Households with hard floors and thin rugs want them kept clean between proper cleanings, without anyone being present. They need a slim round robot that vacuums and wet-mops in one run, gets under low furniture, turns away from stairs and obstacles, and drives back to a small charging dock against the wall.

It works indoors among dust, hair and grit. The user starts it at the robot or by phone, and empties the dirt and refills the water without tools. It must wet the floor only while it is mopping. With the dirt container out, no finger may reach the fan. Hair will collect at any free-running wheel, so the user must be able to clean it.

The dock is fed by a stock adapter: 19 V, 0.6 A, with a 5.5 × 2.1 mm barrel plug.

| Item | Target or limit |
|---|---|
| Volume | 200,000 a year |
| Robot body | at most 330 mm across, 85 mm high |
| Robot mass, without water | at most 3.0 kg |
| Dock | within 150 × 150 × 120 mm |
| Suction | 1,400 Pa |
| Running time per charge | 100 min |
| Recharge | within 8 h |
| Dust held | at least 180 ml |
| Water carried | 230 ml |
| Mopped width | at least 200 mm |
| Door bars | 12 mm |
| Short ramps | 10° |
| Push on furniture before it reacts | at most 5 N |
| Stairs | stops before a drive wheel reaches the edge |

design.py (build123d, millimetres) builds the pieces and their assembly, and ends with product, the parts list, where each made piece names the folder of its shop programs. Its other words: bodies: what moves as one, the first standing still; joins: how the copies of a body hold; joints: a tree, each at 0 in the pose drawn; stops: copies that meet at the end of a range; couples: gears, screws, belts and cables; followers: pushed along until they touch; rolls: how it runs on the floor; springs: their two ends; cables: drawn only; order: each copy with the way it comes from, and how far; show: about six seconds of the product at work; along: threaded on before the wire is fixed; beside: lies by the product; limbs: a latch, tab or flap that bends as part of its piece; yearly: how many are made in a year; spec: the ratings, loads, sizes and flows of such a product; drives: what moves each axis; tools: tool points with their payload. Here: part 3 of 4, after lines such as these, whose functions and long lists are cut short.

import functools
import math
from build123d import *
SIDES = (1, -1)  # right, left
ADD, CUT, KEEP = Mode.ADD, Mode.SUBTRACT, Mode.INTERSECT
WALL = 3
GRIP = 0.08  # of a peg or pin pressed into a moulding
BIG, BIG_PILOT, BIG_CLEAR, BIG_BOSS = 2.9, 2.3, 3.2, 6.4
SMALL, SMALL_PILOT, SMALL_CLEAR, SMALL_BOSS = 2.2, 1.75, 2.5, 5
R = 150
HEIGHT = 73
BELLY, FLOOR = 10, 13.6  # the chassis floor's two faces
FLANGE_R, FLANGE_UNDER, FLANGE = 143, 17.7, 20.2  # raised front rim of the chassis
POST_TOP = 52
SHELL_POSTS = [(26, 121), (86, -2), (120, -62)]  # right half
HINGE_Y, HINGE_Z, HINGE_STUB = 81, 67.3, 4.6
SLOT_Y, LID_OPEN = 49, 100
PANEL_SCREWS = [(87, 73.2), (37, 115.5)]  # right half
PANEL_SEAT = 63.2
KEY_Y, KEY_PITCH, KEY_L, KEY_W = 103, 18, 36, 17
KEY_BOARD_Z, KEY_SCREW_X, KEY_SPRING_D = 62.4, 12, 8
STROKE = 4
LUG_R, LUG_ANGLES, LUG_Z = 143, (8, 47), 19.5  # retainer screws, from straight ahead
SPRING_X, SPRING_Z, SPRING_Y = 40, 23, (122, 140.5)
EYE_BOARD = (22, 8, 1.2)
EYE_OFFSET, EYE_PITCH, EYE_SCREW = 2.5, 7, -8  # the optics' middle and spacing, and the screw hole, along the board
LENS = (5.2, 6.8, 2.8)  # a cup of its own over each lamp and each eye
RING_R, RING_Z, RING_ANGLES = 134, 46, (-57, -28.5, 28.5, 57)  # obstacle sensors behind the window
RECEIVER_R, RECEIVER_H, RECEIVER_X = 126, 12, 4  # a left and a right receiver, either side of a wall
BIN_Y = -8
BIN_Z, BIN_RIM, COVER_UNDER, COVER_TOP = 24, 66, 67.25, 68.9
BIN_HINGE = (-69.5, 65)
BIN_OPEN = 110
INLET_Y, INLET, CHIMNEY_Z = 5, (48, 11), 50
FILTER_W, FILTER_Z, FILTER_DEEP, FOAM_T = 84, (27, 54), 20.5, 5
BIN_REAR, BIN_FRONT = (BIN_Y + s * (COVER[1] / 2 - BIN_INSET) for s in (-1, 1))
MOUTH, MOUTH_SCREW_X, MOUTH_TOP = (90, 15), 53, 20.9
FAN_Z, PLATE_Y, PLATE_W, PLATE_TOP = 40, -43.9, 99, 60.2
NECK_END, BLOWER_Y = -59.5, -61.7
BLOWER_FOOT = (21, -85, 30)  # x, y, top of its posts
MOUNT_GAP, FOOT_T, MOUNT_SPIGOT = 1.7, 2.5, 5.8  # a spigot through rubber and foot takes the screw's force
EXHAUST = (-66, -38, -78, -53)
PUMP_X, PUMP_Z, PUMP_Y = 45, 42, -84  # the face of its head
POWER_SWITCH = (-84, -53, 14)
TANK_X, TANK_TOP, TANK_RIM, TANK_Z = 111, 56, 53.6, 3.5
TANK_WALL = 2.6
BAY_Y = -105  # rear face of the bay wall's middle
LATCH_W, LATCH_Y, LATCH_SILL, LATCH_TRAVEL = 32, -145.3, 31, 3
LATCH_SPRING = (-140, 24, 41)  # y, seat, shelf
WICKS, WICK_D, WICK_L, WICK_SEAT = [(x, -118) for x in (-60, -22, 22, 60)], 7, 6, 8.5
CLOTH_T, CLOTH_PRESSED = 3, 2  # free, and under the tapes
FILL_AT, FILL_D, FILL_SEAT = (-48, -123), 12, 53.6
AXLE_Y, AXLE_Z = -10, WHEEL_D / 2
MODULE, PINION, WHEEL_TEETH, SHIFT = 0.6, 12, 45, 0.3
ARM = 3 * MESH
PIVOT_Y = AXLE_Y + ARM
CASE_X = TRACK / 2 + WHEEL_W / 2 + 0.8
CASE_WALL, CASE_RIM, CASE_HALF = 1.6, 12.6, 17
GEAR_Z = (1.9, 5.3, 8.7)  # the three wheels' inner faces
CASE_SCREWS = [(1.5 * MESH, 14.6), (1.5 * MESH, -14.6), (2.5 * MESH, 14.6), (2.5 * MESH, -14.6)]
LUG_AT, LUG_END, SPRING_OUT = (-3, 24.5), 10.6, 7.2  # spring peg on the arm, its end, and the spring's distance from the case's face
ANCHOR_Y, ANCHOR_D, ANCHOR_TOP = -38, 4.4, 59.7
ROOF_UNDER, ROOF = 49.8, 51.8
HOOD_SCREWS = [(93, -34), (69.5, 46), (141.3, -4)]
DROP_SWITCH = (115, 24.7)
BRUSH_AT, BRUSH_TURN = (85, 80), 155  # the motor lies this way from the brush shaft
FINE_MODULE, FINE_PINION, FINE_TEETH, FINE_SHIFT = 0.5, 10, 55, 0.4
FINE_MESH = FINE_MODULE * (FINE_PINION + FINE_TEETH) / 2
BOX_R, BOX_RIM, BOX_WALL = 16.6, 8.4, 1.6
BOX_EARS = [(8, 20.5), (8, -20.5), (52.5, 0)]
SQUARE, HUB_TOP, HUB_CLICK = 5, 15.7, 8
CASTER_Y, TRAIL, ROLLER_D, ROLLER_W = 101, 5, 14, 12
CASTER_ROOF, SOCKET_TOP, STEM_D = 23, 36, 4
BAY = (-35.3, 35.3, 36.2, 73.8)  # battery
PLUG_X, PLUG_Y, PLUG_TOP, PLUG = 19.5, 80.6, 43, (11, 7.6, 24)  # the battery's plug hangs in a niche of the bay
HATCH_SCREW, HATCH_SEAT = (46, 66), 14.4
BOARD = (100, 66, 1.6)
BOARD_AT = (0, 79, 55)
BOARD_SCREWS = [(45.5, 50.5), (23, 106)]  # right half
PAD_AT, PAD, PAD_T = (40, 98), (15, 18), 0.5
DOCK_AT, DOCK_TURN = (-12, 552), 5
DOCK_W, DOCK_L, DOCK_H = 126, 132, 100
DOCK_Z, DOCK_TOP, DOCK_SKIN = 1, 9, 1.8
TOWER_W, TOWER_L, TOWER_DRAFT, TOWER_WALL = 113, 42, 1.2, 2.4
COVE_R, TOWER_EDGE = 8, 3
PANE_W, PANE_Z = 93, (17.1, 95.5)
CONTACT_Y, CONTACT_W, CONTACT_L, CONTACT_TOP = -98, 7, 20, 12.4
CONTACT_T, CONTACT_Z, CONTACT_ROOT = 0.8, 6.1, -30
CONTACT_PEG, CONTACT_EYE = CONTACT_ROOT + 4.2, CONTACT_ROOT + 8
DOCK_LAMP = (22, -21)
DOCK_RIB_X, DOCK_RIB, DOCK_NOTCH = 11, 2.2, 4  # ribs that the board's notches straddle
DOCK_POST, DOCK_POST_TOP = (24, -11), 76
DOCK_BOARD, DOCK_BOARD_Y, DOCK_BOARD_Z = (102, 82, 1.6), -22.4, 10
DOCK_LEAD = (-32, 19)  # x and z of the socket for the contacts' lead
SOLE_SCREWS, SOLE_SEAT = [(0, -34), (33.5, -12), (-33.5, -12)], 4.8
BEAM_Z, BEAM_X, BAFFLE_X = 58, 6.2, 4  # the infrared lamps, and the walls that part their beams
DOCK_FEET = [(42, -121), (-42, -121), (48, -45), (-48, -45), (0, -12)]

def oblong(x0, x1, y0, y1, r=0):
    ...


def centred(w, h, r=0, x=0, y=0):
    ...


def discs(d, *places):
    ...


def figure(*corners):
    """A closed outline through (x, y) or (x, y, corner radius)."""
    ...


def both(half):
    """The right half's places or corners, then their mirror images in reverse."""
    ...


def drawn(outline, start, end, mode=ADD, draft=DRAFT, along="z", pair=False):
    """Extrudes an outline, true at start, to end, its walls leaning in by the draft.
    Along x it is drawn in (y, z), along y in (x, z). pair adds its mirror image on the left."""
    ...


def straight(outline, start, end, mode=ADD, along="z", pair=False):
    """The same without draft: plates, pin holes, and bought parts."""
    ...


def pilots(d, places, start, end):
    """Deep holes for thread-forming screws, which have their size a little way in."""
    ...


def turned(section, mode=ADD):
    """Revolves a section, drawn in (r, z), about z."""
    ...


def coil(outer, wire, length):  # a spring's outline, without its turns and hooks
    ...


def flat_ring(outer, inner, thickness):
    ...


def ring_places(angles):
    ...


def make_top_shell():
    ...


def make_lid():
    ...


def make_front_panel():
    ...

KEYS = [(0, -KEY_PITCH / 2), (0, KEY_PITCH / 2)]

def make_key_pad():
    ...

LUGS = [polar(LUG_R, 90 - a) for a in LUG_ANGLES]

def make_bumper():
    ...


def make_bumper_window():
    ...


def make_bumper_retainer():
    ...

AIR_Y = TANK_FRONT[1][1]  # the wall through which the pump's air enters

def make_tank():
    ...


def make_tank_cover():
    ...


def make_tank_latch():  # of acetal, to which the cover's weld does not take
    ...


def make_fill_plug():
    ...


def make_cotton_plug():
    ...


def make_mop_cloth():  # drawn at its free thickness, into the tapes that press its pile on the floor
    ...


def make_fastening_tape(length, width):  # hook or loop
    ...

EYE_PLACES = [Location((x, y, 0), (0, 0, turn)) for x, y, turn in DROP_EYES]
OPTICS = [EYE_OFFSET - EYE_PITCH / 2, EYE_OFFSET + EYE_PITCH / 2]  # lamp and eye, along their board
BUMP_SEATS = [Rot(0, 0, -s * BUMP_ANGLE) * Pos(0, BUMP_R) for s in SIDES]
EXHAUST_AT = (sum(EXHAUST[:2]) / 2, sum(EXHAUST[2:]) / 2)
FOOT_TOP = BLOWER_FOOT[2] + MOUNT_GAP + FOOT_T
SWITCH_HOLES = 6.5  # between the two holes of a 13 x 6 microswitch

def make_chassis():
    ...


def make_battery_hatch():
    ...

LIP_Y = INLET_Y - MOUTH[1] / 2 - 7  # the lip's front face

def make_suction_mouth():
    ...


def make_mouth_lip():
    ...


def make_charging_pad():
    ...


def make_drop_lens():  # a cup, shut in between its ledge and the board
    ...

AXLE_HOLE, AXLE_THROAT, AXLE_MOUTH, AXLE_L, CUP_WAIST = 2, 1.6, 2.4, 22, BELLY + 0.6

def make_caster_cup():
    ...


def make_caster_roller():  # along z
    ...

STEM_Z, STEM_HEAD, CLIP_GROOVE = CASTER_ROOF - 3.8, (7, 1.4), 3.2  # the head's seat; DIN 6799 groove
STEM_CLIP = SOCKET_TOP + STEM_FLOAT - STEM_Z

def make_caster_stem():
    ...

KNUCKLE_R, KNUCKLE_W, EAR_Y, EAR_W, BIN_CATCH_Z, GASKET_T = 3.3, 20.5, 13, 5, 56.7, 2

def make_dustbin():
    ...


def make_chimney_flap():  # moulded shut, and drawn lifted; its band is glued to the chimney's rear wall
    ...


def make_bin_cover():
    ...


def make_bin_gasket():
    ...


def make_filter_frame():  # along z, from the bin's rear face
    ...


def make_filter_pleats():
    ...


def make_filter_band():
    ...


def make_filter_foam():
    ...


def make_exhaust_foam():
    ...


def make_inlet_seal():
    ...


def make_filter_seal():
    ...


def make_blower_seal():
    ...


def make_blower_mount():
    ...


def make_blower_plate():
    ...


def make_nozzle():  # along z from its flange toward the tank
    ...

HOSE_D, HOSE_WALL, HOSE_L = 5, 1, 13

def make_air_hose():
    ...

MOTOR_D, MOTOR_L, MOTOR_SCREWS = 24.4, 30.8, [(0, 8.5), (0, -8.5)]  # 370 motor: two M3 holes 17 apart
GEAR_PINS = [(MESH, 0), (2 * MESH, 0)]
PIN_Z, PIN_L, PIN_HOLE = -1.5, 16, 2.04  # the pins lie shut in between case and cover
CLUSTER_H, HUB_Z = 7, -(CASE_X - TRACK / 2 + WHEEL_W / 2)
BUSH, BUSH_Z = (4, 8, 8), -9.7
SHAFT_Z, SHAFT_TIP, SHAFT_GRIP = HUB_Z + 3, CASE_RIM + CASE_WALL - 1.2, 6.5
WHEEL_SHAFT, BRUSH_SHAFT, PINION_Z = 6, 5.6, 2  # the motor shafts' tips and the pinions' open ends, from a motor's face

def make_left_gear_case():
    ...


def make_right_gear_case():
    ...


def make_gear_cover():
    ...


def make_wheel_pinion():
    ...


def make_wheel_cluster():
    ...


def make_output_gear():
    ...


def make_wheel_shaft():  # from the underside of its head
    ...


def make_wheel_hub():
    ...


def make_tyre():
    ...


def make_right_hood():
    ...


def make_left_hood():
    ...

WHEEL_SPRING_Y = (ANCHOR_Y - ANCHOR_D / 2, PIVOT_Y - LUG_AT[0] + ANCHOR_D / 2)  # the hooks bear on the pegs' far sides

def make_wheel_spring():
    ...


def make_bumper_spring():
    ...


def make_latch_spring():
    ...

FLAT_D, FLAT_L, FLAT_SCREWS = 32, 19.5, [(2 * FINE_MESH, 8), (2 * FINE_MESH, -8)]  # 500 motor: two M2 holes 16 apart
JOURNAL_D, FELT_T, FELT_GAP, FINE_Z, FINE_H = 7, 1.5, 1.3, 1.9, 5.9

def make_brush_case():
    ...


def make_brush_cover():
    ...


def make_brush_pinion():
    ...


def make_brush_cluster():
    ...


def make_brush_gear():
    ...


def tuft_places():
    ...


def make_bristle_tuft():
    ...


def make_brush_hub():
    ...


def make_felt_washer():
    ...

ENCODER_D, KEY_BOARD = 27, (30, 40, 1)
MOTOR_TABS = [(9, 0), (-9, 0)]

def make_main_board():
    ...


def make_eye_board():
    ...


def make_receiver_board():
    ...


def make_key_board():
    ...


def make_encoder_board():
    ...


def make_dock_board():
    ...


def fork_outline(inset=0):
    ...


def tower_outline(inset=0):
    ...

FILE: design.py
def fork(inset, top):
    """The fork's body: upright at the floor, bevelled above, its prongs sloping to their tips."""
    with BuildPart() as body:
        straight(fork_outline(inset), DOCK_Z, DOCK_Z + 2)
        drawn(fork_outline(inset), DOCK_Z + 2, top, draft=38)
        straight(figure((-DOCK_L - 1, top - 3.6), (20 - DOCK_L, top, 20), (21 - DOCK_L + 10, top), (31 - DOCK_L, 20), (-DOCK_L - 1, 20)), -DOCK_W, DOCK_W, CUT, "x")
        drawn(tower_outline(inset), DOCK_Z + 1, top, draft=TOWER_DRAFT)
    return body.part


def cove():
    """The fillet that blends the fork into the tower's front."""
    with BuildPart() as body:
        drawn(oblong(COVE_R - TOWER_W / 2, TOWER_W / 2 - COVE_R, -TOWER_L - COVE_R, 1.7 - TOWER_L), DOCK_TOP - 1, DOCK_TOP + COVE_R)
        straight(discs(2 * COVE_R + 0.02, (0.15 - TOWER_L - COVE_R, DOCK_TOP + COVE_R + 0.01)), -DOCK_W, DOCK_W, CUT, "x")
    return body.part


CONTACT_PLACES = both([(PAD_AT[0], CONTACT_ROOT)])
SPIGOT, POST_SPIGOT = 1.8, 5  # the bosses' ends are drawn so deep into tapered seats, which locates the halves


def make_dock_base():
    under = DOCK_TOP - DOCK_SKIN
    with BuildPart() as base:
        add(fork(0, DOCK_TOP))
        add(cove())
        add(fork(DOCK_SKIN, under), mode=CUT)
        drawn(centred(TOWER_W - 2 * COVE_R - 4, 2.2, y=-TOWER_L - 1.1), under - 0.5, DOCK_TOP + 0.6, CUT)
        straight(centred(CONTACT_W + 0.8, CONTACT_L + 4, 0.8, PAD_AT[0], CONTACT_Y), under - 1, DOCK_TOP, CUT, pair=True)
        # Posts for the tower, slots for the board, bosses for contacts and sole
        drawn(discs(10.6, DOCK_POST), under + 0.5, DOCK_POST_TOP + POST_SPIGOT, pair=True)
        drawn(discs(SMALL_BOSS - GRIP, DOCK_POST), DOCK_POST_TOP + POST_SPIGOT + 1, DOCK_POST_TOP, CUT, pair=True)
        drawn(discs(6.6, DOCK_POST), under - 1, DOCK_POST_TOP - 2, CUT, pair=True)
        straight(discs(SMALL_CLEAR, DOCK_POST), under, DOCK_POST_TOP, CUT, pair=True)
        thick = DOCK_BOARD[2]
        drawn(centred(DOCK_RIB, thick + 6, x=DOCK_RIB_X, y=DOCK_BOARD_Y - thick / 2), under + 0.5, DOCK_BOARD_Z + 12, pair=True)
        drawn(oblong(0, 20, DOCK_BOARD_Y - thick - 0.15, DOCK_BOARD_Y + 0.15), DOCK_BOARD_Z + 12, DOCK_BOARD_Z + DOCK_NOTCH, CUT, pair=True)
        straight(oblong(PAD_AT[0] - 3, PAD_AT[0] + 3, CONTACT_ROOT - 3, CONTACT_PEG + 2, 2), CONTACT_Z + CONTACT_T, under + 1, pair=True)
        straight(centred(CONTACT_W, 2, x=PAD_AT[0], y=CONTACT_Y - CONTACT_L / 2 - 3.6), CONTACT_Z + CONTACT_T, under + 0.5, pair=True)  # the leaf's tail presses up against it
        straight(discs(2, (PAD_AT[0], CONTACT_PEG)), CONTACT_Z - 0.8, under, pair=True)
        drawn(discs(SMALL_BOSS, *CONTACT_PLACES, *SOLE_SCREWS), under + 0.5, DOCK_TOP + 4.5)
        drawn(discs(SMALL_BOSS, *SOLE_SCREWS), under + 1, SOLE_SEAT, draft=1)
        straight(discs(SMALL_PILOT, *CONTACT_PLACES, *SOLE_SCREWS), 0, DOCK_TOP + 5, CUT)
        straight(discs(6.5, (DOCK_LEAD[0], CONTACT_ROOT - 2)), under, DOCK_TOP, CUT)  # passes the plug of the contacts' lead
    return base.part


def make_dock_sole():
    with BuildPart() as sole:
        straight(fork_outline(DOCK_SKIN + 0.25), DOCK_Z, DOCK_Z + 1.6)
        straight(discs(7.6, *SOLE_SCREWS), DOCK_Z + 1, SOLE_SEAT + SPIGOT)
        drawn(discs(SMALL_BOSS - GRIP, *SOLE_SCREWS), DOCK_TOP - DOCK_SKIN + 1, SOLE_SEAT, CUT, draft=1)
        straight(discs(11.6, *DOCK_FEET), DOCK_Z + 1, DOCK_Z + 2.5)
        straight(discs(8.4, *DOCK_FEET), DOCK_Z, DOCK_Z + 1, CUT)
        straight(centred(CONTACT_W + 2, 20, 1, PAD_AT[0], CONTACT_Y - 6), DOCK_Z + 1.1, DOCK_Z + 1.6, CUT, pair=True)  # room for the contacts' tails
        straight(discs(4.8, *SOLE_SCREWS), DOCK_Z, SOLE_SEAT - 1.6, CUT)
        straight(discs(SMALL_CLEAR, *SOLE_SCREWS), DOCK_Z, SOLE_SEAT, CUT)
    return sole.part


TOWER_FACE = Location((0, -TOWER_L, DOCK_TOP), (90 - TOWER_DRAFT, 0, 0))  # z out of the tower's front, y up it
JACK_AT = (DOCK_BOARD_Y + 6.5, DOCK_BOARD_Z + 7.5)  # barrel socket 5.5 x 2.1: its axis in y, z
PANE_T = 1.4


def pane_outline(grow=0):
    return figure(*both([(PANE_W / 2 + grow, PANE_Z[0] - DOCK_TOP - grow), (PANE_W / 2 + grow, PANE_Z[1] - DOCK_TOP + grow, 4.5 + grow)]))


def pane_room():
    with BuildPart() as room:
        with Locations(TOWER_FACE):
            straight(pane_outline(0.15), -PANE_T - 0.05, 3)
            straight(pane_outline(-4), -TOWER_WALL - 1, 3)
    return room.part


def tower_notches():
    """For the base's cove in front, and for the adapter's plug on the right."""
    with BuildPart() as notches:
        drawn(centred(TOWER_W - 2 * COVE_R + 0.4, 14, y=-TOWER_L - 1), DOCK_TOP - 1, DOCK_TOP + COVE_R + 0.15)
        y, z = JACK_AT
        straight(figure((y - 6.5, DOCK_TOP - 1), (y + 6, DOCK_TOP - 1), (y + 5.7, z + 5.7, 3), (y - 6.2, z + 5.7, 3)), TOWER_W / 2 - 8, TOWER_W / 2 + 9, along="x")
    return notches.part


def make_dock_tower():
    under = DOCK_H - TOWER_WALL
    with BuildPart() as tower:
        drawn(tower_outline(), DOCK_TOP, DOCK_H, draft=TOWER_DRAFT)
        fillet(tower.edges().group_by(Axis.Z)[-1], TOWER_EDGE)
        with BuildPart(mode=CUT) as room:
            drawn(tower_outline(TOWER_WALL), DOCK_TOP, under, draft=TOWER_DRAFT)
            fillet(room.edges().group_by(Axis.Z)[-1], TOWER_EDGE - TOWER_WALL)
        add(tower_notches(), mode=CUT)
        add(pane_room(), mode=CUT)
        straight(discs(3.1, DOCK_LAMP), under, DOCK_H, CUT)
        # Bosses, slotted ribs over the board, and the beams' baffles
        drawn(discs(SMALL_BOSS + 0.8, DOCK_POST), under + 1, DOCK_POST_TOP + POST_SPIGOT + 0.2, pair=True)
        drawn(discs(SMALL_BOSS, DOCK_POST), DOCK_POST_TOP + POST_SPIGOT + 1, DOCK_POST_TOP, pair=True)
        pilots(SMALL_PILOT, both([DOCK_POST]), DOCK_POST_TOP, DOCK_POST_TOP + 10)
        top, thick = DOCK_BOARD_Z + DOCK_BOARD[1], DOCK_BOARD[2]
        drawn(oblong(40, 41.8, DOCK_BOARD_Y - thick - 3, DOCK_BOARD_Y + 3), under + 1, top - 5, pair=True)
        drawn(oblong(35, 45, DOCK_BOARD_Y - thick - 0.2, DOCK_BOARD_Y + 0.2), top - 5, top + 0.1, CUT, pair=True)
        drawn(oblong(BAFFLE_X - 1.1, BAFFLE_X + 1.1, 5.6 - TOWER_L, DOCK_BOARD_Y - thick - 0.2), under + 1, BEAM_Z - 6, pair=True)
    return tower.part


def make_dock_window():
    with BuildPart() as pane:
        straight(pane_outline(), -PANE_T, 0)
    return pane.part


def make_dock_lens():
    with BuildPart() as lens:
        turned(figure((0, 0.3), (1, 0.2), (1.55, 0), (1.55, -TOWER_WALL), (2.6, -TOWER_WALL), (2.6, -TOWER_WALL - 1.2), (1.5, -TOWER_WALL - 1.2), (1.4, -7), (0, -7)))
    return lens.part


CONTACT_BEND, CONTACT_SLOPE = 3 * CONTACT_T, 60


def contact_line():
    """The middle of the contact strip in (y, z), from its root: a long leaf with a hump near its end."""
    low, high = CONTACT_Z + CONTACT_T / 2, CONTACT_TOP - CONTACT_T / 2
    run = (high - low) / math.tan(math.radians(CONTACT_SLOPE))
    y0, y1 = CONTACT_Y + CONTACT_L / 2 + 1.5, CONTACT_Y - CONTACT_L / 2 - 1.5
    return [(CONTACT_EYE + 2.5, low), (y0, low), (y0 - run, high), (y1 + run, high), (y1, low), (y1 - 3.5, low)]


def make_dock_contact():
    with BuildSketch() as strip:
        with BuildLine():
            FilletPolyline(*contact_line(), radius=CONTACT_BEND + CONTACT_T / 2)
        trace(line_width=CONTACT_T)
    with BuildPart() as contact:
        extrude(strip.sketch.moved(Plane.YZ.location), CONTACT_W / 2, both=True)
        straight(discs(SMALL_CLEAR, (0, CONTACT_ROOT)), 0, DOCK_TOP, CUT)
        straight(discs(2 - GRIP, (0, CONTACT_PEG)), 0, DOCK_TOP, CUT)
        straight(discs(1.5, (0, CONTACT_EYE)), 0, DOCK_TOP, CUT)  # solder eye
    return contact.part


# ---------------------------------------------------------------- bought parts

def pan_screw(d, length, head, high, point):
    with BuildPart() as screw:
        turned(figure((0, -length), (0.1 * d if point else 0.38 * d, -length), (d / 2, (0.8 if point else 0.12) * d - length), (d / 2, 0), (head / 2, 0), (head / 2, 0.55 * high), (head / 3, high), (0, high)))
        with PolarLocations(0, 2, angular_range=180):  # cross recess
            straight(centred(0.52 * head, 0.13 * head), 0.45 * high, high, CUT)
    return screw.part


def make_tapping_screw(d, length):
    return pan_screw(d, length, 1.9 * d, 0.83 * d, True)


def make_machine_screw(d, length):  # ISO 7045
    return pan_screw(d, length, {2: 4, 3: 5.6}[d], 0.8 * d, False)


def make_dowel(length):  # ISO 2338, 2 across
    with BuildPart() as pin:
        straight(discs(2), 0, length)
        chamfer(pin.edges().filter_by(GeomType.CIRCLE), 0.2)
    return pin.part


def make_spring_pin(length):  # ISO 8751, 2 across as fitted
    with BuildPart() as pin:
        add(make_dowel(length))
        straight(discs(1.3), 0, length, CUT)
    return pin.part


def make_washer():  # ISO 7089 M2.5
    return flat_ring(discs(6), discs(2.7), 0.5)


def make_large_washer():  # ISO 7093 M3
    return flat_ring(discs(9), discs(3.2), 0.8)


def make_key_spring():  # as fitted
    return coil(KEY_SPRING_D, 0.4, HEIGHT - WALL - KEY_BOARD_Z - KEY_BOARD[2])


def make_air_valve():  # along z from the tank's outer face, its lips open
    wall = -TANK_WALL - 0.1
    with BuildPart() as valve:
        turned(figure((0, 1), (5, 1), (5, 0), (3.7, 0), (3.7, wall), (4.4, wall), (2.8, -6), (2.8, -11), (0, -11)))
        straight(figure((1.1, -11), (2.9, -6.5), (4, -6.5), (4, -11)), -4, 4, CUT, "y", pair=True)
        turned(figure((0, 1), (2.2, 1), (1.5, 0.3), (1.5, -6), (0.7, -8), (0.7, -11), (0, -11)), CUT)
    return valve.part


def make_battery_plug():  # both halves, mated
    w, t, high = PLUG
    with BuildPart() as plug:
        straight(centred(w, t, 0.8), -high / 2, 0)
        straight(centred(w - 2, t - 2, 0.5), -high, -high / 2)
        straight(centred(4, 1, y=t / 2 - 0.6), -high + 4, -high / 2)  # catch
    return plug.part


def make_e_clip():  # DIN 6799 3.2
    with BuildPart() as clip:
        straight(discs(7), 0, 0.6)
        straight(discs(CLIP_GROOVE), 0, 0.6, CUT)
        straight(figure((0, 1.35), (4, 1.6), (4, -1.6), (0, -1.35)), 0, 0.6, CUT)
    return clip.part


def make_bush():
    return flat_ring(discs(BUSH[1]), discs(BUSH[0] + 0.02), BUSH[2])


def make_encoder_magnet():
    return flat_ring(discs(6), discs(2.04), 3)


def make_foot():
    with BuildPart() as foot:
        turned(figure((0, 0), (4, 0), (3.4, -2, 0.5), (0, -2)))
    return foot.part


TAP_DEEP = 4


def can_motor(d, length, boss, holes, thread):
    """Can and end cap; the front face lies on z = 0, the shaft points up."""
    with BuildPart() as motor:
        turned(figure((1.02, 1.5), (boss / 2, 1.5), (boss / 2, 0), (d / 2, 0, 0.8), (d / 2, 2 - length), (d / 2 - 0.5, 2 - length), (d / 2 - 0.5, -length), (3.2, -length), (3.2, -length - 0.8), (1.02, -length - 0.8)))
        straight(discs(thread, *holes), -TAP_DEEP, 0, CUT)
        for x, y in MOTOR_TABS:
            straight(centred(0.4, 1.8, x=x, y=y), -length - 2.5, 1 - length)
    return motor.part


def motor_shaft(rear, front):
    with BuildPart() as shaft:
        straight(discs(2), rear, front)
        chamfer(shaft.edges().filter_by(GeomType.CIRCLE), 0.2)
    return shaft.part


def make_wheel_motor():
    with BuildPart() as motor:
        add(can_motor(MOTOR_D, MOTOR_L, 6.4, MOTOR_SCREWS, 3))
        straight(centred(8, 3, 1, 0, 7 - MOTOR_L), MOTOR_D / 2 - 1.5, MOTOR_D, CUT, "y")  # cooling slot
    return motor.part


def make_wheel_motor_shaft():
    return motor_shaft(-MOTOR_L - 4.6, WHEEL_SHAFT)


def make_brush_motor():
    return can_motor(FLAT_D, FLAT_L, 6.2, [(0, y) for _, y in FLAT_SCREWS], 2)


def make_brush_motor_shaft():
    return motor_shaft(-FLAT_L, BRUSH_SHAFT)


VOLUTE_R, VOLUTE_L, IMPELLER_D = 25.5, 16.3, 45


def make_blower():
    """Volute with inlet, motor, feet and an outlet that turns down to the exhaust foam."""
    back, (x0, x1, y0, y1) = BLOWER_Y - VOLUTE_L, EXHAUST
    with BuildPart() as blower:
        straight(discs(2 * VOLUTE_R, (-1.2, FAN_Z)), BLOWER_Y, back, along="y")
        straight(oblong(x0, -1.2, FAN_Z + 6, FAN_Z + VOLUTE_R - 5, 3), BLOWER_Y, back, along="y")
        straight(oblong(x0, x1, back, y1, 2), FLOOR + 4, FAN_Z + VOLUTE_R - 8)
        straight(discs(28, (0, FAN_Z)), back, back - 19, along="y")
        x, y, z = BLOWER_FOOT
        straight(oblong(-x - 6, x + 6, y - 6, back + 1, 3), z + MOUNT_GAP, FOOT_TOP)
        straight(discs(MOUNT_SPIGOT + 0.6, (x, y)), z, FOOT_TOP, CUT, pair=True)
        straight(discs(2 * VOLUTE_R - 3, (-1.2, FAN_Z)), BLOWER_Y - 1.5, back + 1.5, CUT, "y")
        straight(oblong(x0 + 1.5, -1.2, FAN_Z + 7.5, FAN_Z + VOLUTE_R - 6.5, 2), BLOWER_Y - 1.5, back + 1.5, CUT, "y")
        straight(oblong(x0 + 1.5, x1 - 1.5, back + 1.5, y1 - 1.5, 1), FLOOR + 8, FAN_Z + VOLUTE_R - 9.5, CUT)
        straight(oblong(x0 + 2.5, x1 - 2.5, y0 + 2.5, y1 - 2.5, 1), FLOOR, FLOOR + 8, CUT)
        straight(discs(26, (0, FAN_Z)), BLOWER_Y, BLOWER_Y - 2, CUT, "y")
        straight(discs(3.04, (0, FAN_Z)), back + 2, back - 16, CUT, "y")
    return blower.part


def make_impeller():  # along z from its back plate, with its shaft
    r = IMPELLER_D / 2
    with BuildPart() as impeller:
        turned(figure((0, -17), (1.5, -17), (1.5, 0), (r, 0), (r, 1.2), (4, 1.2), (2, 6), (0, 6)))
        turned(figure((12.6, 11.6), (12.6, 10.6), (r, 6.2), (r, 7.2), (13.6, 11.6)))
        with BuildPart():
            with PolarLocations(0, 9):
                straight(figure((9, 0), (16, -5), (19, -12), (19.8, -11.6), (16.8, -4.4), (9.5, 0.8)), 1, 11)
            turned(figure((0, 0), (r - 0.1, 0), (r - 0.1, 6.6), (13, 10.9), (0, 10.9)), KEEP)
    return impeller.part


def make_pump():  # along z from the head's face; the spigot points down
    with BuildPart() as pump:
        turned(figure((0.8, -4.6), (1.65, -4.6), (1.65, 0), (9.5, 0, 0.8), (9.5, 13), (8, 13), (8, 32, 0.8), (0, 32), (0, 30), (1.02, 30), (1.02, 12), (5.5, 12), (5.5, 6), (0.8, 6)))
        for x in (-5, 5):
            straight(centred(0.4, 1.8, x=x), 31, 34.5)
    return pump.part


def make_pump_rotor():
    with BuildPart() as rotor:
        straight(discs(2), 8, 29.9)
        straight(discs(7, (1.2, 0)), 7, 11.8)  # eccentric
    return rotor.part


CELLS_W, CELLS_L = 37, 70  # four 18650 cells, two by two, with their protection board


def make_battery():
    with BuildPart() as pack:
        straight(centred(CELLS_W, CELLS_W, 9.2), -CELLS_L / 2, CELLS_L / 2, along="x")
        fillet(pack.faces().filter_by(Axis.X).edges(), 1)
    return pack.part


LEVER_HINGE, LEVER_LIFT, SWITCH_T = (-5.4, 5.3), 12.5, 5.8  # 13 x 6 microswitch, lying on z = 0


def make_microswitch():
    with BuildPart() as case:
        straight(oblong(-6.4, 6.4, -1.5, 5, 0.4), 0, SWITCH_T)
        straight(discs(2, (-SWITCH_HOLES / 2, 0), (SWITCH_HOLES / 2, 0)), 0, SWITCH_T, CUT)
        straight(oblong(-2.75, -0.25, 2.2, 5), SWITCH_T / 2 - 0.85, SWITCH_T / 2 + 0.85, CUT)
        straight(discs(1.3, LEVER_HINGE), SWITCH_T / 2 - 1.7, SWITCH_T / 2 + 1.7, CUT)
        for x in (-5.08, 0, 5.08):
            straight(oblong(x - 0.25, x + 0.25, -5, -1), SWITCH_T / 2 - 0.6, SWITCH_T / 2 + 0.6)
    return case.part


def make_microswitch_lever():
    with BuildPart() as lever:
        with Locations(Location((*LEVER_HINGE, SWITCH_T / 2), (0, 0, LEVER_LIFT))):
            straight(discs(1.2), -1.6, 1.6)
            straight(oblong(0, 10.8, -0.15, 0.15), -1.6, 1.6)
        straight(discs(1.6, (-1.5, SWITCH_T / 2)), 4, 6.06, along="y")
    return lever.part


def make_power_switch():  # rim on z = 0, for a cut-out of 13.5 x 8.5
    with BuildPart() as housing:
        straight(centred(15, 10.5, 1), 0, 1.5)
        straight(centred(13.2, 8.2), -10.5, 0)
        straight(figure(*both([(6.55, -0.8), (7.3, -2.4), (6.55, -6.8)])), -1.9, 1.9, along="y")
        straight(centred(11.2, 6.8), -4, 2, CUT)
        straight(discs(1.3, (0, 0.75)), -3.85, 3.85, CUT, "y")
        for x in (0, 5):
            straight(centred(0.8, 2.8, x=x), -16.5, -10)
    return housing.part


def make_power_rocker():
    with BuildPart() as rocker:
        with Locations(Location((0, 0, 0.75), (0, -11, 0))):
            straight(figure((0, 1.05), (5.1, 2), (5.3, 0), (4.9, -2), (-4.9, -2), (-5.3, 0), (-5.1, 2)), -3.25, 3.25, along="y")
            straight(discs(1.2), -3.8, 3.8, along="y")
    return rocker.part


# ---------------------------------------------------------------- where the copies lie

UP, DOWN, AHEAD, BACK, OUT = (0, 0, 0), (180, 0, 0), (-90, 0, 0), (90, 0, 0), (0, 90, 0)  # which way a piece's z points


def at(x=0, y=0, z=0, way=UP):
    return Location((x, y, z), way)


def each(places, z, way=UP):
    return [at(x, y, z, way) for x, y in places]


def pair_at(x, y, z, way=UP):
    return [at(s * x, y, z, way) for s in SIDES]


def within(frames, *places):
    return [frame * place for frame in frames for place in places]


def switch_pair(x, y, z):
    """The left switch lies on its other side."""
    return [at(x, y, z), at(-x, y, z + SWITCH_T, (0, 180, 0))]


ARMS = [Location(Plane((s * CASE_X, PIVOT_Y, AXLE_Z), (0, -1, 0), (s, 0, 0))) for s in SIDES]
ENCODERS = [ARMS[0] * at(z=-MOTOR_L, way=DOWN), ARMS[1] * at(z=-MOTOR_L, way=(0, 180, 0))]
BRUSHES = [at(s * BRUSH_AT[0], BRUSH_AT[1], 0, (0, 0, 90 + s * (BRUSH_TURN - 90))) for s in SIDES]
BOXES = within(BRUSHES, at(z=FLANGE))
BRUSH_HUBS = [brush * Rot(0, 0, turn) for brush, turn in zip(BRUSHES, (180, 90))]
BRUSH_MOTORS = within(BOXES, at(2 * FINE_MESH, 0, BOX_RIM + BOX_WALL, DOWN))
SWITCHES = [seat * lying for seat, lying in zip(BUMP_SEATS, switch_pair(0, 0, FLANGE)[::-1])] + switch_pair(*DROP_SWITCH, ROOF)
EYE_TOP = FLANGE + LENS[2] + EYE_BOARD[2]
DROP_BOARDS = within(EYE_PLACES, at(z=EYE_TOP, way=DOWN))
RING_BOARDS = within(ring_places(RING_ANGLES), at(0, RING_R, RING_Z + EYE_BOARD[1] / 2, AHEAD))
RECEIVER = at(0, RECEIVER_R, RING_Z + RECEIVER_H / 2, AHEAD)
SPRING_AT = (CASE_X + SPRING_OUT, AXLE_Z + LUG_AT[1])  # the wheel spring's x and z
FILTER_MID = sum(FILTER_Z) / 2
FILTER = at(0, BIN_REAR, FILTER_MID, AHEAD)
PUMP = at(PUMP_X, PUMP_Y, PUMP_Z, AHEAD)
POWER = at(*POWER_SWITCH, DOWN)
TAPE_Y, REAR_TAPE_Y = -82.5, -128
LUG_WASHERS = [arm * at(LUG_AT[0], s * LUG_AT[1], LUG_END) for arm, s in zip(ARMS, (-1, 1))]
DOCK = at(*DOCK_AT, 0, (0, 0, DOCK_TURN))

if __name__ == "__main__":
    screw_65, screw_80, screw_95 = (make_tapping_screw(SMALL, length) for length in (6.5, 8, 9.5))
    short_screw, long_screw = (make_tapping_screw(BIG, length) for length in (9.5, 13))
    wheel_cluster, brush_cluster, output_gear, brush_gear = make_wheel_cluster(), make_brush_cluster(), make_output_gear(), make_brush_gear()
    tyre, gear_cover, brush_hub, eye_board = make_tyre(), make_gear_cover(), make_brush_hub(), make_eye_board()
    assembly = Compound(children=[
        at() * make_chassis(),  # Chassis-1
        at() * make_top_shell(),  # Top shell-1
        at() * make_lid(),  # Lid-1
        at() * make_front_panel(),  # Front panel-1
        at(0, KEY_Y) * make_key_pad(),  # Key pad-1
        *[at(x, KEY_Y + y, KEY_BOARD_Z + KEY_BOARD[2]) * make_key_spring() for x, y in KEYS],  # Key spring
        at(0, KEY_Y, KEY_BOARD_Z) * make_key_board(),  # Key board-1
        *[place * screw_65 for place in pair_at(KEY_SCREW_X, KEY_Y, KEY_BOARD_Z, DOWN)],  # Key screw
        *[place * screw_65 for place in each(both(PANEL_SCREWS), PANEL_SEAT - 1.6, DOWN)],  # Panel screw
        *[place * long_screw for place in each(both(SHELL_POSTS), POST_TOP - WALL, DOWN)],  # Shell screw
        at() * make_bumper(),  # Bumper-1
        at() * make_bumper_window(),  # Bumper window-1
        at() * make_bumper_retainer(),  # Bumper retainer-1
        *[place * screw_65 for place in each(both(LUGS), LUG_Z - 2, DOWN)],  # Retainer screw
        *[place * make_bumper_spring() for place in pair_at(SPRING_X, SPRING_Y[0], SPRING_Z, AHEAD)],  # Bumper spring
        *[place * make_microswitch() for place in SWITCHES],  # Microswitch
        *[place * make_microswitch_lever() for place in SWITCHES],  # Switch lever
        *[place * make_drop_lens() for place in within(EYE_PLACES, *[at(x, 0, FLANGE) for x in OPTICS])],  # Drop lens
        *[place * eye_board for place in DROP_BOARDS + RING_BOARDS],  # Eye board
        *[place * screw_80 for place in within(EYE_PLACES, at(EYE_SCREW, 0, EYE_TOP))],  # Eye screw
        RECEIVER * make_receiver_board(),  # Receiver board-1
        at(*BOARD_AT) * make_main_board(),  # Main board-1
        *[place * short_screw for place in each(both(BOARD_SCREWS), BOARD_AT[2] + BOARD[2])],  # Board screw
        at(0, (BAY[2] + BAY[3]) / 2, BELLY + 2.8 + CELLS_W / 2) * make_battery(),  # Battery-1
        at(PLUG_X, PLUG_Y, PLUG_TOP) * make_battery_plug(),  # Battery plug-1
        at() * make_battery_hatch(),  # Battery hatch-1
        *[place * screw_65 for place in pair_at(*HATCH_SCREW, HATCH_SEAT - 2, DOWN)],  # Hatch screw
        *[place * make_charging_pad() for place in pair_at(*PAD_AT, BELLY)],  # Charging pad
        POWER * make_power_switch(),  # Power switch-1
        POWER * make_power_rocker(),  # Power rocker-1

        ARMS[0] * make_right_gear_case(),  # Right gear case-1
        ARMS[1] * make_left_gear_case(),  # Left gear case-1
        *[arm * gear_cover for arm in ARMS],  # Gear cover
        *[place * screw_65 for place in within(ARMS, *each(CASE_SCREWS, CASE_RIM + CASE_WALL))],  # Cover screw
        *[arm * make_wheel_motor() for arm in ARMS],  # Wheel motor
        *[arm * make_wheel_motor_shaft() for arm in ARMS],  # Wheel rotor
        *[place * make_machine_screw(3, 5) for place in within(ARMS, *each(MOTOR_SCREWS, CASE_WALL))],  # Wheel motor screw
        *[place * make_encoder_board() for place in ENCODERS],  # Encoder board
        *[place * make_encoder_magnet() for place in within(ENCODERS, at(z=1.4))],  # Encoder magnet
        *[place * make_wheel_pinion() for place in within(ARMS, at(z=PINION_Z))],  # Wheel pinion
        *[place * make_dowel(PIN_L) for place in within(ARMS, *each(GEAR_PINS, PIN_Z))],  # Gear pin
        *[place * wheel_cluster for place in within(ARMS, *[at(*pin, z) for pin, z in zip(GEAR_PINS, GEAR_Z)])],  # Wheel cluster
        *[place * output_gear for place in within(ARMS, at(ARM))],  # Output gear
        *[place * make_bush() for place in within(ARMS, at(ARM, 0, BUSH_Z))],  # Bush
        *[place * make_wheel_shaft() for place in within(ARMS, at(ARM, 0, SHAFT_Z))],  # Wheel shaft
        *[place * make_wheel_hub() for place in within(ARMS, at(ARM, 0, HUB_Z))],  # Wheel hub
        *[place * tyre for place in within(ARMS, at(ARM, 0, HUB_Z))],  # Tyre
        at() * make_right_hood(),  # Right hood-1
        at() * make_left_hood(),  # Left hood-1
        *[place * short_screw for place in each(both(HOOD_SCREWS), AXLE_Z + WALL)],  # Hood screw
        *[place * make_wheel_spring() for place in pair_at(SPRING_AT[0], WHEEL_SPRING_Y[0], SPRING_AT[1], AHEAD)],  # Wheel spring
        *[place * make_washer() for place in pair_at(SPRING_AT[0], ANCHOR_Y, ANCHOR_TOP)],  # Anchor washer
        *[place * screw_65 for place in pair_at(SPRING_AT[0], ANCHOR_Y, ANCHOR_TOP + 0.5)],  # Anchor screw
        *[place * make_washer() for place in LUG_WASHERS],  # Lug washer
        *[place * screw_65 for place in within(LUG_WASHERS, at(z=0.5))],  # Lug screw

        at(0, CASTER_Y) * make_caster_cup(),  # Caster cup-1
        at(0, CASTER_Y, STEM_Z) * make_caster_stem(),  # Caster stem-1
        at(0, CASTER_Y, STEM_Z + STEM_CLIP) * make_e_clip(),  # Caster clip-1
        at(0, CASTER_Y - TRAIL, ROLLER_D / 2, OUT) * make_caster_roller(),  # Caster roller-1
        at(-AXLE_L / 2, CASTER_Y - TRAIL, ROLLER_D / 2, OUT) * make_dowel(AXLE_L),  # Caster axle-1

        *[box * make_brush_case() for box in BOXES],  # Brush case
        *[box * make_brush_cover() for box in BOXES],  # Brush cover
        *[place * screw_95 for place in within(BOXES, *each(BOX_EARS, BOX_RIM + BOX_WALL))],  # Gearbox screw
        *[place * make_brush_motor() for place in BRUSH_MOTORS],  # Brush motor
        *[place * make_brush_motor_shaft() for place in BRUSH_MOTORS],  # Brush rotor
        *[place * make_machine_screw(2, 4) for place in within(BOXES, *each(FLAT_SCREWS, BOX_RIM, DOWN))],  # Brush motor screw
        *[place * make_brush_pinion() for place in within(BRUSH_MOTORS, at(z=PINION_Z))],  # Brush pinion
        *[place * make_dowel(10) for place in within(BOXES, at(FINE_MESH))],  # Brush pin
        *[place * brush_cluster for place in within(BOXES, at(FINE_MESH, 0, FINE_Z + FINE_H, (0, 180, 0)))],  # Brush cluster
        *[place * brush_gear for place in BRUSHES],  # Brush gear
        *[place * make_felt_washer() for place in within(BRUSHES, at(z=HUB_TOP))],  # Felt washer
        *[place * brush_hub for place in BRUSH_HUBS],  # Brush hub
        *[place * make_bristle_tuft() for place in within(BRUSH_HUBS, *tuft_places())],  # Bristle tuft

        at() * make_suction_mouth(),  # Suction mouth-1
        at(0, LIP_Y, BELLY) * make_mouth_lip(),  # Mouth lip-1
        *[place * screw_95 for place in pair_at(MOUTH_SCREW_X, INLET_Y, BELLY - 2.6, DOWN)],  # Mouth screw
        at(0, INLET_Y, MOUTH_TOP) * make_inlet_seal(),  # Inlet seal-1
        at() * make_dustbin(),  # Dustbin-1
        at() * make_chimney_flap(),  # Chimney flap-1
        at() * make_bin_cover(),  # Bin cover-1
        at(z=COVER_UNDER - GASKET_T) * make_bin_gasket(),  # Bin gasket-1
        at(BIN_HINGE[0], BIN_Y - 15, BIN_HINGE[1], AHEAD) * make_spring_pin(30),  # Bin pin-1
        FILTER * make_filter_frame(),  # Filter frame-1
        FILTER * at(z=2) * make_filter_band(),  # Filter band-1
        FILTER * make_filter_pleats(),  # Filter pleats-1
        FILTER * at(z=FILTER_DEEP - FOAM_T) * make_filter_foam(),  # Filter foam-1
        at(0, PLATE_Y, FILTER_MID, AHEAD) * make_filter_seal(),  # Filter seal-1
        at() * make_blower_plate(),  # Blower plate-1
        at(0, NECK_END, FAN_Z, BACK) * make_blower_seal(),  # Blower seal-1
        at() * make_blower(),  # Blower-1
        at(0, BLOWER_Y - VOLUTE_L + 2, FAN_Z, AHEAD) * make_impeller(),  # Impeller-1
        *[place * make_blower_mount() for place in pair_at(*BLOWER_FOOT)],  # Blower mount
        *[place * make_large_washer() for place in pair_at(*BLOWER_FOOT[:2], FOOT_TOP)],  # Blower washer
        *[place * long_screw for place in pair_at(*BLOWER_FOOT[:2], FOOT_TOP + 0.8)],  # Blower screw
        at(*EXHAUST_AT, FLOOR) * make_exhaust_foam(),  # Exhaust foam-1

        PUMP * make_pump(),  # Pump-1
        PUMP * make_pump_rotor(),  # Pump rotor-1
        PUMP * at(z=-HOSE_L - 1.3) * make_air_hose(),  # Air hose-1
        at(PUMP_X, BAY_Y + 2.4, PUMP_Z, BACK) * make_nozzle(),  # Nozzle-1
        at() * make_tank(),  # Tank-1
        at() * make_tank_cover(),  # Tank cover-1
        at() * make_tank_latch(),  # Tank latch-1
        at(0, *LATCH_SPRING[:2]) * make_latch_spring(),  # Latch spring-1
        at(*FILL_AT, FILL_SEAT) * make_fill_plug(),  # Fill plug-1
        at(PUMP_X, AIR_Y - 0.2, PUMP_Z, AHEAD) * make_air_valve(),  # Air valve-1
        *[place * make_cotton_plug() for place in each(WICKS, WICK_SEAT - WICK_L)],  # Cotton plug
        at(0, TAPE_Y, (TANK_Z + CLOTH_PRESSED) / 2) * make_fastening_tape(204, 20),  # Hook tape-1
        at(0, TAPE_Y, CLOTH_PRESSED) * make_fastening_tape(204, 20),  # Loop tape-1
        at(0, REAR_TAPE_Y, (TANK_Z + CLOTH_PRESSED) / 2) * make_fastening_tape(60, 10),  # Rear hook tape-1
        at(0, REAR_TAPE_Y, CLOTH_PRESSED) * make_fastening_tape(60, 10),  # Rear loop tape-1
        at() * make_mop_cloth(),  # Mop cloth-1

        DOCK * make_dock_base(),  # Dock base-1
        DOCK * make_dock_sole(),  # Dock sole-1
        DOCK * make_dock_tower(),  # Dock tower-1
        DOCK * TOWER_FACE * make_dock_window(),  # Dock window-1
        DOCK * at(*DOCK_LAMP, DOCK_H) * make_dock_lens(),  # Dock lens-1
        DOCK * at(0, DOCK_BOARD_Y, DOCK_BOARD_Z + DOCK_BOARD[1] / 2, BACK) * make_dock_board(),  # Dock board-1
        *[DOCK * place * make_dock_contact() for place in pair_at(PAD_AT[0], 0, 0)],  # Dock contact
        *[DOCK * place * screw_65 for place in each(CONTACT_PLACES, CONTACT_Z, DOWN)],  # Contact screw
        *[DOCK * place * screw_95 for place in pair_at(*DOCK_POST, DOCK_POST_TOP - 2, DOWN)],  # Tower screw
        *[DOCK * place * screw_95 for place in each(SOLE_SCREWS, SOLE_SEAT - 1.6, DOWN)],  # Sole screw
        *[DOCK * place * make_foot() for place in each(DOCK_FEET, DOCK_Z + 1)],  # Dock foot
    ])


# ---------------------------------------------------------------- the product

BLUE, BLACK, WHITE, GREY, DOCK_GREY = "#3d5788 plastic", "#17181a plastic", "#ecebe4 plastic", "#55585c plastic", "#2b2c2e plastic"
TINTED = "#0c0d10 plastic"  # smoked PC, which lets lamps and infrared through
X, Y, Z = [1, 0, 0], [0, 1, 0], [0, 0, 1]
LEFT, REAR, BELOW = [-1, 0, 0], [0, -1, 0], [0, 0, -1]
HANDS = [(1, 1, "right"), (2, -1, "left")]  # copy number, side, name
WHEEL_STAGE, BRUSH_STAGE = WHEEL_TEETH / PINION, FINE_TEETH / FINE_PINION


def copies(name, last, first=1):
    return [f"{name}-{k}" for k in range(first, last + 1)]


def share(name, n, count):
    """The nth side's copies of a piece that each side has count of."""
    return copies(name, n * count, (n - 1) * count + 1)


def point(place, x=0, y=0, z=0):
    return [round(v, 2) for v in (place * Pos(x, y, z)).position]


def made(name, material, finish, **more):
    return {name: {"folder": name.lower().replace(" ", "_"), "material": material, "finish": finish, **more}}


def bought(names, what, **more):
    return {name: {"bought": what, **more} for name in names.split(", ")}


def tapped(d, pitch, places):
    return [{"male": False, "d": d, "pitch": pitch, "from": [x, y, 0], "to": [x, y, -TAP_DEEP]} for x, y in places]


def hinge(name, on, place, axis, **more):
    return {"name": name, "type": "hinge", "on": on, "moves": name, "at": list(place), "axis": axis, **more}


def slide(name, on, place, axis, travel, **more):
    return {**hinge(name, on, place, axis, **more), "type": "slide", "range": [0, travel]}


def put(what, way=None, travel=30, **more):
    return {"put": what.split(", ") if isinstance(what, str) else what, **({"from": way, "travel": travel} if way else {}), **more}


def group(name, *steps):
    return {"group": name, "steps": list(steps)}


def cable(d, colour, *points, end="frame"):
    """A lead through the points; its last point lies on the body that end names."""
    spots = [Vector(*p) for p in points]
    ways = [(b - a).normalized() for a, b in zip(spots, spots[1:])]
    ways = [ways[0], *[(a + b).normalized() for a, b in zip(ways, ways[1:])], ways[-1]]
    bodies = ["frame"] * (len(spots) - 1) + [end]
    return {"d": d, "finish": f"{colour} plastic", "through": [[body, [round(v, 2) for v in p], [round(v, 2) for v in w]] for body, p, w in zip(bodies, spots, ways)]}


def twin(d, apart, way, *ends):
    """A red and a black wire side by side, which part to reach the two ends."""
    return [cable(d, colour, *[tuple(Vector(*p) + Vector(*apart) * side) for p in way], end) for colour, side, end in zip(CORES, (0.5, -0.5), ends)]


def loom(d, cores, *points, end="frame"):
    """Wires bunched round one way."""
    return [cable(d, colour, *[tuple(Vector(*p) + Vector(*corner) * (0.4 * d)) for p in points], end=end) for colour, corner in zip(CORES[:cores], BUNCH)]


CORES = ["red", "black", "yellow", "white", "green"]
BUNCH = [(1, 1, 1), (-1, -1, 1), (1, -1, -1), (-1, 1, -1), (0, 0, 0)]
WHEEL_MOTOR = "DC motor 370 size, 12 V 5 W, 4400 rpm, knurled shaft, with rear shaft"
BRUSH_MOTOR = "DC motor 500 size, 12 V 1.5 W, 5100 rpm, knurled shaft"
BLOWER = "brushless blower motor with volute and impeller, 14.4 V 12 W, 18000 rpm, 1400 Pa, speed signal"
AIR_PUMP = "DC motor with diaphragm air pump head, 12 V 0.8 W"
MICROSWITCH = "micro limit switch 12.8 x 5.8 x 6.5 with plain lever, 1 A"
ROCKER = "rectangular rocker switch 15 x 10.5, cut-out 13.5 x 8.5, 1-pole, 3 A"

PIECES = {
    **made("Chassis", "PC-ABS", BLACK), **made("Top shell", "PC-ABS", BLUE), **made("Lid", "PC-ABS", BLUE), **made("Front panel", "PC-ABS", BLUE),
    **made("Key pad", "PC", TINTED),
    **made("Bumper", "PC-ABS", BLUE), **made("Bumper window", "PC", TINTED), **made("Bumper retainer", "PC-ABS", BLACK), **made("Bumper spring", "spring steel", "steel"),
    **made("Drop lens", "PC", TINTED), **made("Battery hatch", "PC-ABS", BLACK), **made("Charging pad", "brass C260", "nickel", set=True),
    **made("Main board", "FR4", "green plastic"), **made("Key board", "FR4", "green plastic"), **made("Eye board", "FR4", "green plastic"),
    **made("Receiver board", "FR4", "green plastic"), **made("Encoder board", "FR4", "green plastic"), **made("Dock board", "FR4", "green plastic"),
    **made("Right gear case", "PC-ABS", BLACK), **made("Left gear case", "PC-ABS", BLACK), **made("Gear cover", "PC-ABS", BLACK),
    **made("Wheel pinion", "acetal (POM)", WHITE), **made("Wheel cluster", "acetal (POM)", WHITE), **made("Output gear", "acetal (POM)", WHITE),
    **made("Wheel shaft", "cold-heading steel C10C", "nickel"), **made("Wheel hub", "PC-ABS", GREY), **made("Tyre", "TPE", "black rubber"),
    **made("Right hood", "PC-ABS", BLACK), **made("Left hood", "PC-ABS", BLACK), **made("Wheel spring", "spring steel", "steel"),
    **made("Caster cup", "acetal (POM)", BLACK), **made("Caster roller", "PA6", WHITE), **made("Caster stem", "cold-heading steel C10C", "nickel"),
    **made("Brush case", "PC-ABS", BLACK), **made("Brush cover", "PC-ABS", BLACK),
    **made("Brush pinion", "acetal (POM)", WHITE), **made("Brush cluster", "acetal (POM)", WHITE), **made("Brush gear", "acetal (POM)", WHITE),
    **made("Felt washer", "felt", "grey felt"), **made("Brush hub", "PP", BLACK),
    **made("Suction mouth", "PC-ABS", BLACK), **made("Mouth lip", "TPE", "grey rubber"),
    **made("Dustbin", "PC", "clear"), **made("Bin cover", "PC", "clear"), **made("Filter frame", "ABS", GREY), **made("Blower plate", "PC-ABS", BLACK),
    **made("Chimney flap", "TPE", "grey rubber", flexible=True),
    **made("Bin gasket", "foam", "black foam"), **made("Inlet seal", "foam", "black foam"), **made("Filter seal", "foam", "black foam"), **made("Blower seal", "foam", "black foam"),
    **made("Filter foam", "foam", "black foam"), **made("Exhaust foam", "foam", "black foam"), **made("Blower mount", "rubber", "black rubber"),
    **made("Air hose", "silicone", "white rubber"), **made("Nozzle", "acetal (POM)", WHITE),
    **made("Tank", "PC-ABS", BLACK), **made("Tank cover", "PC-ABS", BLACK), **made("Tank latch", "acetal (POM)", BLACK), **made("Latch spring", "stainless steel 304", "stainless steel"),
    **made("Fill plug", "silicone", "grey rubber"), **made("Cotton plug", "felt", "white felt"), **made("Mop cloth", "fabric", "grey fabric"),
    **made("Dock base", "ABS", DOCK_GREY), **made("Dock sole", "ABS", DOCK_GREY), **made("Dock tower", "ABS", DOCK_GREY),
    **made("Dock window", "PC", TINTED), **made("Dock lens", "PC", "#3fd06a plastic"), **made("Dock contact", "phosphor bronze", "nickel", flexible=True),
    **bought("Key screw, Panel screw, Retainer screw, Hatch screw, Cover screw, Anchor screw, Lug screw, Contact screw", "TAPPING 2.2x6.5"), **bought("Eye screw", "TAPPING 2.2x8"),
    **bought("Gearbox screw, Mouth screw, Tower screw, Sole screw", "TAPPING 2.2x9.5"),
    **bought("Board screw, Hood screw", "TAPPING 2.9x9.5"), **bought("Shell screw, Blower screw", "TAPPING 2.9x13"),
    **bought("Wheel motor screw", "ISO7045 M3x5"), **bought("Brush motor screw", "ISO7045 M2x4"),  # both with a nylon locking patch
    **bought("Brush pin", "ISO2338 2x10"), **bought("Gear pin", "ISO2338 2x16"),
    **bought("Caster axle", "dowel pin ISO 2338 2 x 22, stainless", material="stainless steel", finish="steel", grams=0.5),
    **bought("Bin pin", "coiled spring pin ISO 8751 2 x 30, light duty", material="stainless steel", finish="steel", grams=0.4, flexible=True),
    **bought("Blower washer", "large or penny washer ISO7093 M3, 9 x 0.8, zinc steel", material="steel", finish="zinc steel", grams=0.35),
    **bought("Anchor washer, Lug washer", "ISO7089 M2.5"), **bought("Caster clip", "DIN6799 3.2"), **bought("Dock foot", "FOOT 8x2"),
    **bought("Bush", "sintered bronze bush 4 x 8 x 8", material="sintered bronze", finish="bronze", grams=2),
    **bought("Encoder magnet", "ring magnet 6 x 2 x 3, magnetised across, neodymium", material="neodymium", finish="nickel", grams=0.6),
    **bought("Wheel motor", WHEEL_MOTOR, material="steel", finish="zinc steel", grams=51, threads=tapped(3, 0.5, MOTOR_SCREWS)),
    **bought("Wheel rotor", WHEEL_MOTOR, material="steel", finish="steel", grams=1),
    **bought("Brush motor", BRUSH_MOTOR, material="steel", finish="zinc steel", grams=45, threads=tapped(2, 0.4, [(0, y) for _, y in FLAT_SCREWS])),
    **bought("Brush rotor", BRUSH_MOTOR, material="steel", finish="steel", grams=0.6),
    **bought("Blower", BLOWER, material="PBT", finish=BLACK, grams=105), **bought("Impeller", BLOWER, material="PBT", finish=WHITE, grams=20),
    **bought("Pump", AIR_PUMP, material="plastic", finish=WHITE, grams=18), **bought("Pump rotor", AIR_PUMP, material="steel", finish="steel", grams=1.5),
    **bought("Battery", "lithium-ion pack 4S1P 18650, 14.4 V 2500 mAh, with protection board and thermistor", material="plastic", finish="#2f6fc4 plastic", grams=200),
    **bought("Microswitch", MICROSWITCH, material="plastic", finish=BLACK, grams=0.6), **bought("Switch lever", MICROSWITCH, material="stainless steel", finish="steel", grams=0.1),
    **bought("Power switch", ROCKER, material="PA6", finish=BLACK, grams=1.5), **bought("Power rocker", ROCKER, material="PA6", finish=BLACK, grams=0.3),
    **bought("Bristle tuft", "nylon bristle tuft 2.8 x 60", material="PA6", finish=BLACK, grams=0.2, flexible=True),
    **bought("Filter pleats", "pleated HEPA filter paper 79 x 22 x 11, 40 folds", material="paper", finish="white paper", grams=2),
    **bought("Filter band", "self-adhesive soft foam tape 3 x 1", material="foam", finish="black foam", grams=0.1),
    **bought("Air valve", "silicone duckbill check valve with flange, for a 7 mm hole", material="silicone", finish="grey rubber", grams=0.4),
    **bought("Key spring", "touch key spring 8 across, 9 long, tinned", material="spring steel", finish="steel", grams=0.15, flexible=True),
    **bought("Battery plug", "wire-to-wire plug and socket, 3 pins, 2.5 pitch, 3 A", material="PA6", finish=BLACK, grams=1.5),
    **bought("Hook tape, Loop tape", "hook and loop tape 20 x 204", material="fabric", finish="black fabric", grams=1.4),
    **bought("Rear hook tape, Rear loop tape", "hook and loop tape 10 x 60", material="fabric", finish="black fabric", grams=0.2),
}

LEVERS = [f"{hand} {what} lever" for what in ("bump", "lift") for _, _, hand in HANDS]
BODIES = {
    "frame": ["Chassis-1"], "lid": ["Lid-1"], "power rocker": ["Power rocker-1"], "fan": ["Impeller-1"], "pump": ["Pump rotor-1"],
    "bumper": ["Bumper-1", "Bumper window-1", "Bumper retainer-1", *copies("Retainer screw", 4)],
    "caster": ["Caster cup-1", "Caster stem-1", "Caster clip-1", "Caster axle-1"], "caster roller": ["Caster roller-1"],
    "bin": ["Dustbin-1", "Chimney flap-1", "Bin pin-1", "Filter frame-1", "Filter band-1", "Filter pleats-1", "Filter foam-1"], "bin cover": ["Bin cover-1", "Bin gasket-1"],
    "tank": ["Tank-1", "Tank cover-1", "Fill plug-1", "Air valve-1", *copies("Cotton plug", 4), "Hook tape-1", "Loop tape-1", "Rear hook tape-1", "Rear loop tape-1", "Mop cloth-1", "Latch spring-1"], "tank latch": ["Tank latch-1"],
    **{name: [f"Switch lever-{k}"] for k, name in enumerate(LEVERS, 1)},
}
JOINS = [
    ["Bumper window-1", "Bumper-1", "weld"], ["Receiver board-1", "Top shell-1", "glue"], *[[board, "Top shell-1", "glue"] for board in copies("Eye board", 7, 4)],  # a dab at each slot, until the chassis's posts shut them in
    *[[spring, "Key board-1", "solder"] for spring in copies("Key spring", 2)],
    *[[pad, "Chassis-1", "stake"] for pad in copies("Charging pad", 2)],
    ["Power switch-1", "Chassis-1", "snap"],
    *[[switch, "Chassis-1", "press"] for switch in copies("Microswitch", 2)],
    ["Caster stem-1", "Caster cup-1", "press"], ["Caster axle-1", "Caster cup-1", "snap"], ["Caster clip-1", "Caster stem-1", "snap"],
    ["Inlet seal-1", "Suction mouth-1", "glue"], ["Filter seal-1", "Blower plate-1", "glue"], ["Blower seal-1", "Blower plate-1", "glue"],
    ["Chimney flap-1", "Dustbin-1", "glue"], ["Bin gasket-1", "Bin cover-1", "glue"], ["Bin pin-1", "Dustbin-1", "press"], ["Filter pleats-1", "Filter frame-1", "glue"], ["Filter band-1", "Filter frame-1", "glue"], ["Filter band-1", "Dustbin-1", "press"],
    ["Air hose-1", "Pump-1", "press"], ["Air hose-1", "Nozzle-1", "press"],
    ["Tank cover-1", "Tank-1", "weld"], ["Fill plug-1", "Tank cover-1", "press"], ["Air valve-1", "Tank-1", "press"], *[[plug, "Tank-1", "press"] for plug in copies("Cotton plug", 4)],
    ["Hook tape-1", "Tank-1", "glue"], ["Loop tape-1", "Mop cloth-1", "sew"], ["Rear hook tape-1", "Tank-1", "glue"], ["Rear loop tape-1", "Mop cloth-1", "sew"],
    # The dock's tight spigots and pegs only locate: its screws hold it together
    ["Dock tower-1", "Dock base-1", "press"], ["Dock sole-1", "Dock base-1", "press"], *[[contact, "Dock base-1", "press"] for contact in copies("Dock contact", 2)],
    ["Dock board-1", "Dock base-1", "glue"],
    ["Dock window-1", "Dock tower-1", "glue"], ["Dock lens-1", "Dock tower-1", "glue"], *[[foot, "Dock sole-1", "glue"] for foot in copies("Dock foot", 5)],
]
JOINTS = [
    hinge("lid", "frame", (0, HINGE_Y, HINGE_Z), LEFT, range=[0, LID_OPEN], holds_by="hand"),
    slide("bumper", "frame", (0, R, SPRING_Z), REAR, STROKE),  # it also rocks in its slots when struck on one side
    hinge("caster", "frame", (0, CASTER_Y, CASTER_ROOF), Z),
    hinge("caster roller", "caster", (0, CASTER_Y - TRAIL, ROLLER_D / 2), LEFT),
    hinge("fan", "frame", (0, BLOWER_Y, FAN_Z), Y),
    hinge("pump", "frame", (PUMP_X, PUMP_Y, PUMP_Z), Y),
    slide("bin", "frame", (0, BIN_Y, BIN_Z), Z, 60, comes_out=True, after={"lid": LID_OPEN}),
    hinge("bin cover", "bin", (BIN_HINGE[0], BIN_Y, BIN_HINGE[1]), REAR, range=[0, BIN_OPEN], holds_by="hand", after={"lid": LID_OPEN, "bin": 60, "bin catch": 8}),
    slide("tank", "frame", (0, BAY_Y, TANK_RIM), REAR, 80, comes_out=True, after={"tank latch": LATCH_TRAVEL}),
    slide("tank latch", "tank", (0, LATCH_Y, LATCH_SILL), BELOW, LATCH_TRAVEL),
    hinge("power rocker", "frame", point(POWER, z=0.75), REAR, range=[0, 22], holds_by=["Power rocker-1", "Power switch-1"]),
    *[hinge(name, "frame", point(place, *LEVER_HINGE), [0, 0, -s], range=[0, 10.5]) for name, place, s in zip(LEVERS, SWITCHES, SIDES[::-1] + SIDES)],
]
STOPS = [
    {"joint": "lid", "at": 0, "between": ["Lid-1", "Top shell-1"]}, {"joint": "lid", "at": LID_OPEN, "between": ["Lid-1", "Front panel-1"]},
    *[{"joint": "bumper", "at": end, "between": ["Bumper retainer-1", "Chassis-1"]} for end in (0, STROKE)],
    {"joint": "bin cover", "at": BIN_OPEN, "between": ["Bin cover-1", "Dustbin-1"]},
    {"joint": "bin", "at": 0, "between": ["Dustbin-1", "Chassis-1"]}, {"joint": "tank", "at": 0, "between": ["Tank-1", "Chassis-1"]},
    {"joint": "tank latch", "at": 0, "between": ["Tank latch-1", "Tank cover-1"]}, {"joint": "tank latch", "at": LATCH_TRAVEL, "between": ["Tank latch-1", "Tank-1"]},
]
FOLLOWERS = [{"joint": "lid tongue", "between": ["lid tongue", "Top shell-1"], "toward": -1}]
SPRINGS = [{"copy": "Latch spring-1", "from": ["tank", [0, *LATCH_SPRING[:2]]], "to": ["tank latch", [0, *LATCH_SPRING[::2]]]}]
DRIVES = [
    {"joint": "fan", "by": ["Blower-1", "Impeller-1"], "rated": 0.004, "peak": 0.008, "speed": 108000},
    {"joint": "pump", "by": ["Pump-1", "Pump rotor-1"], "rated": 0.001, "peak": 0.003, "speed": 18000},
]
COUPLES, WHEEL_STEPS, BRUSH_STEPS = [], [], []
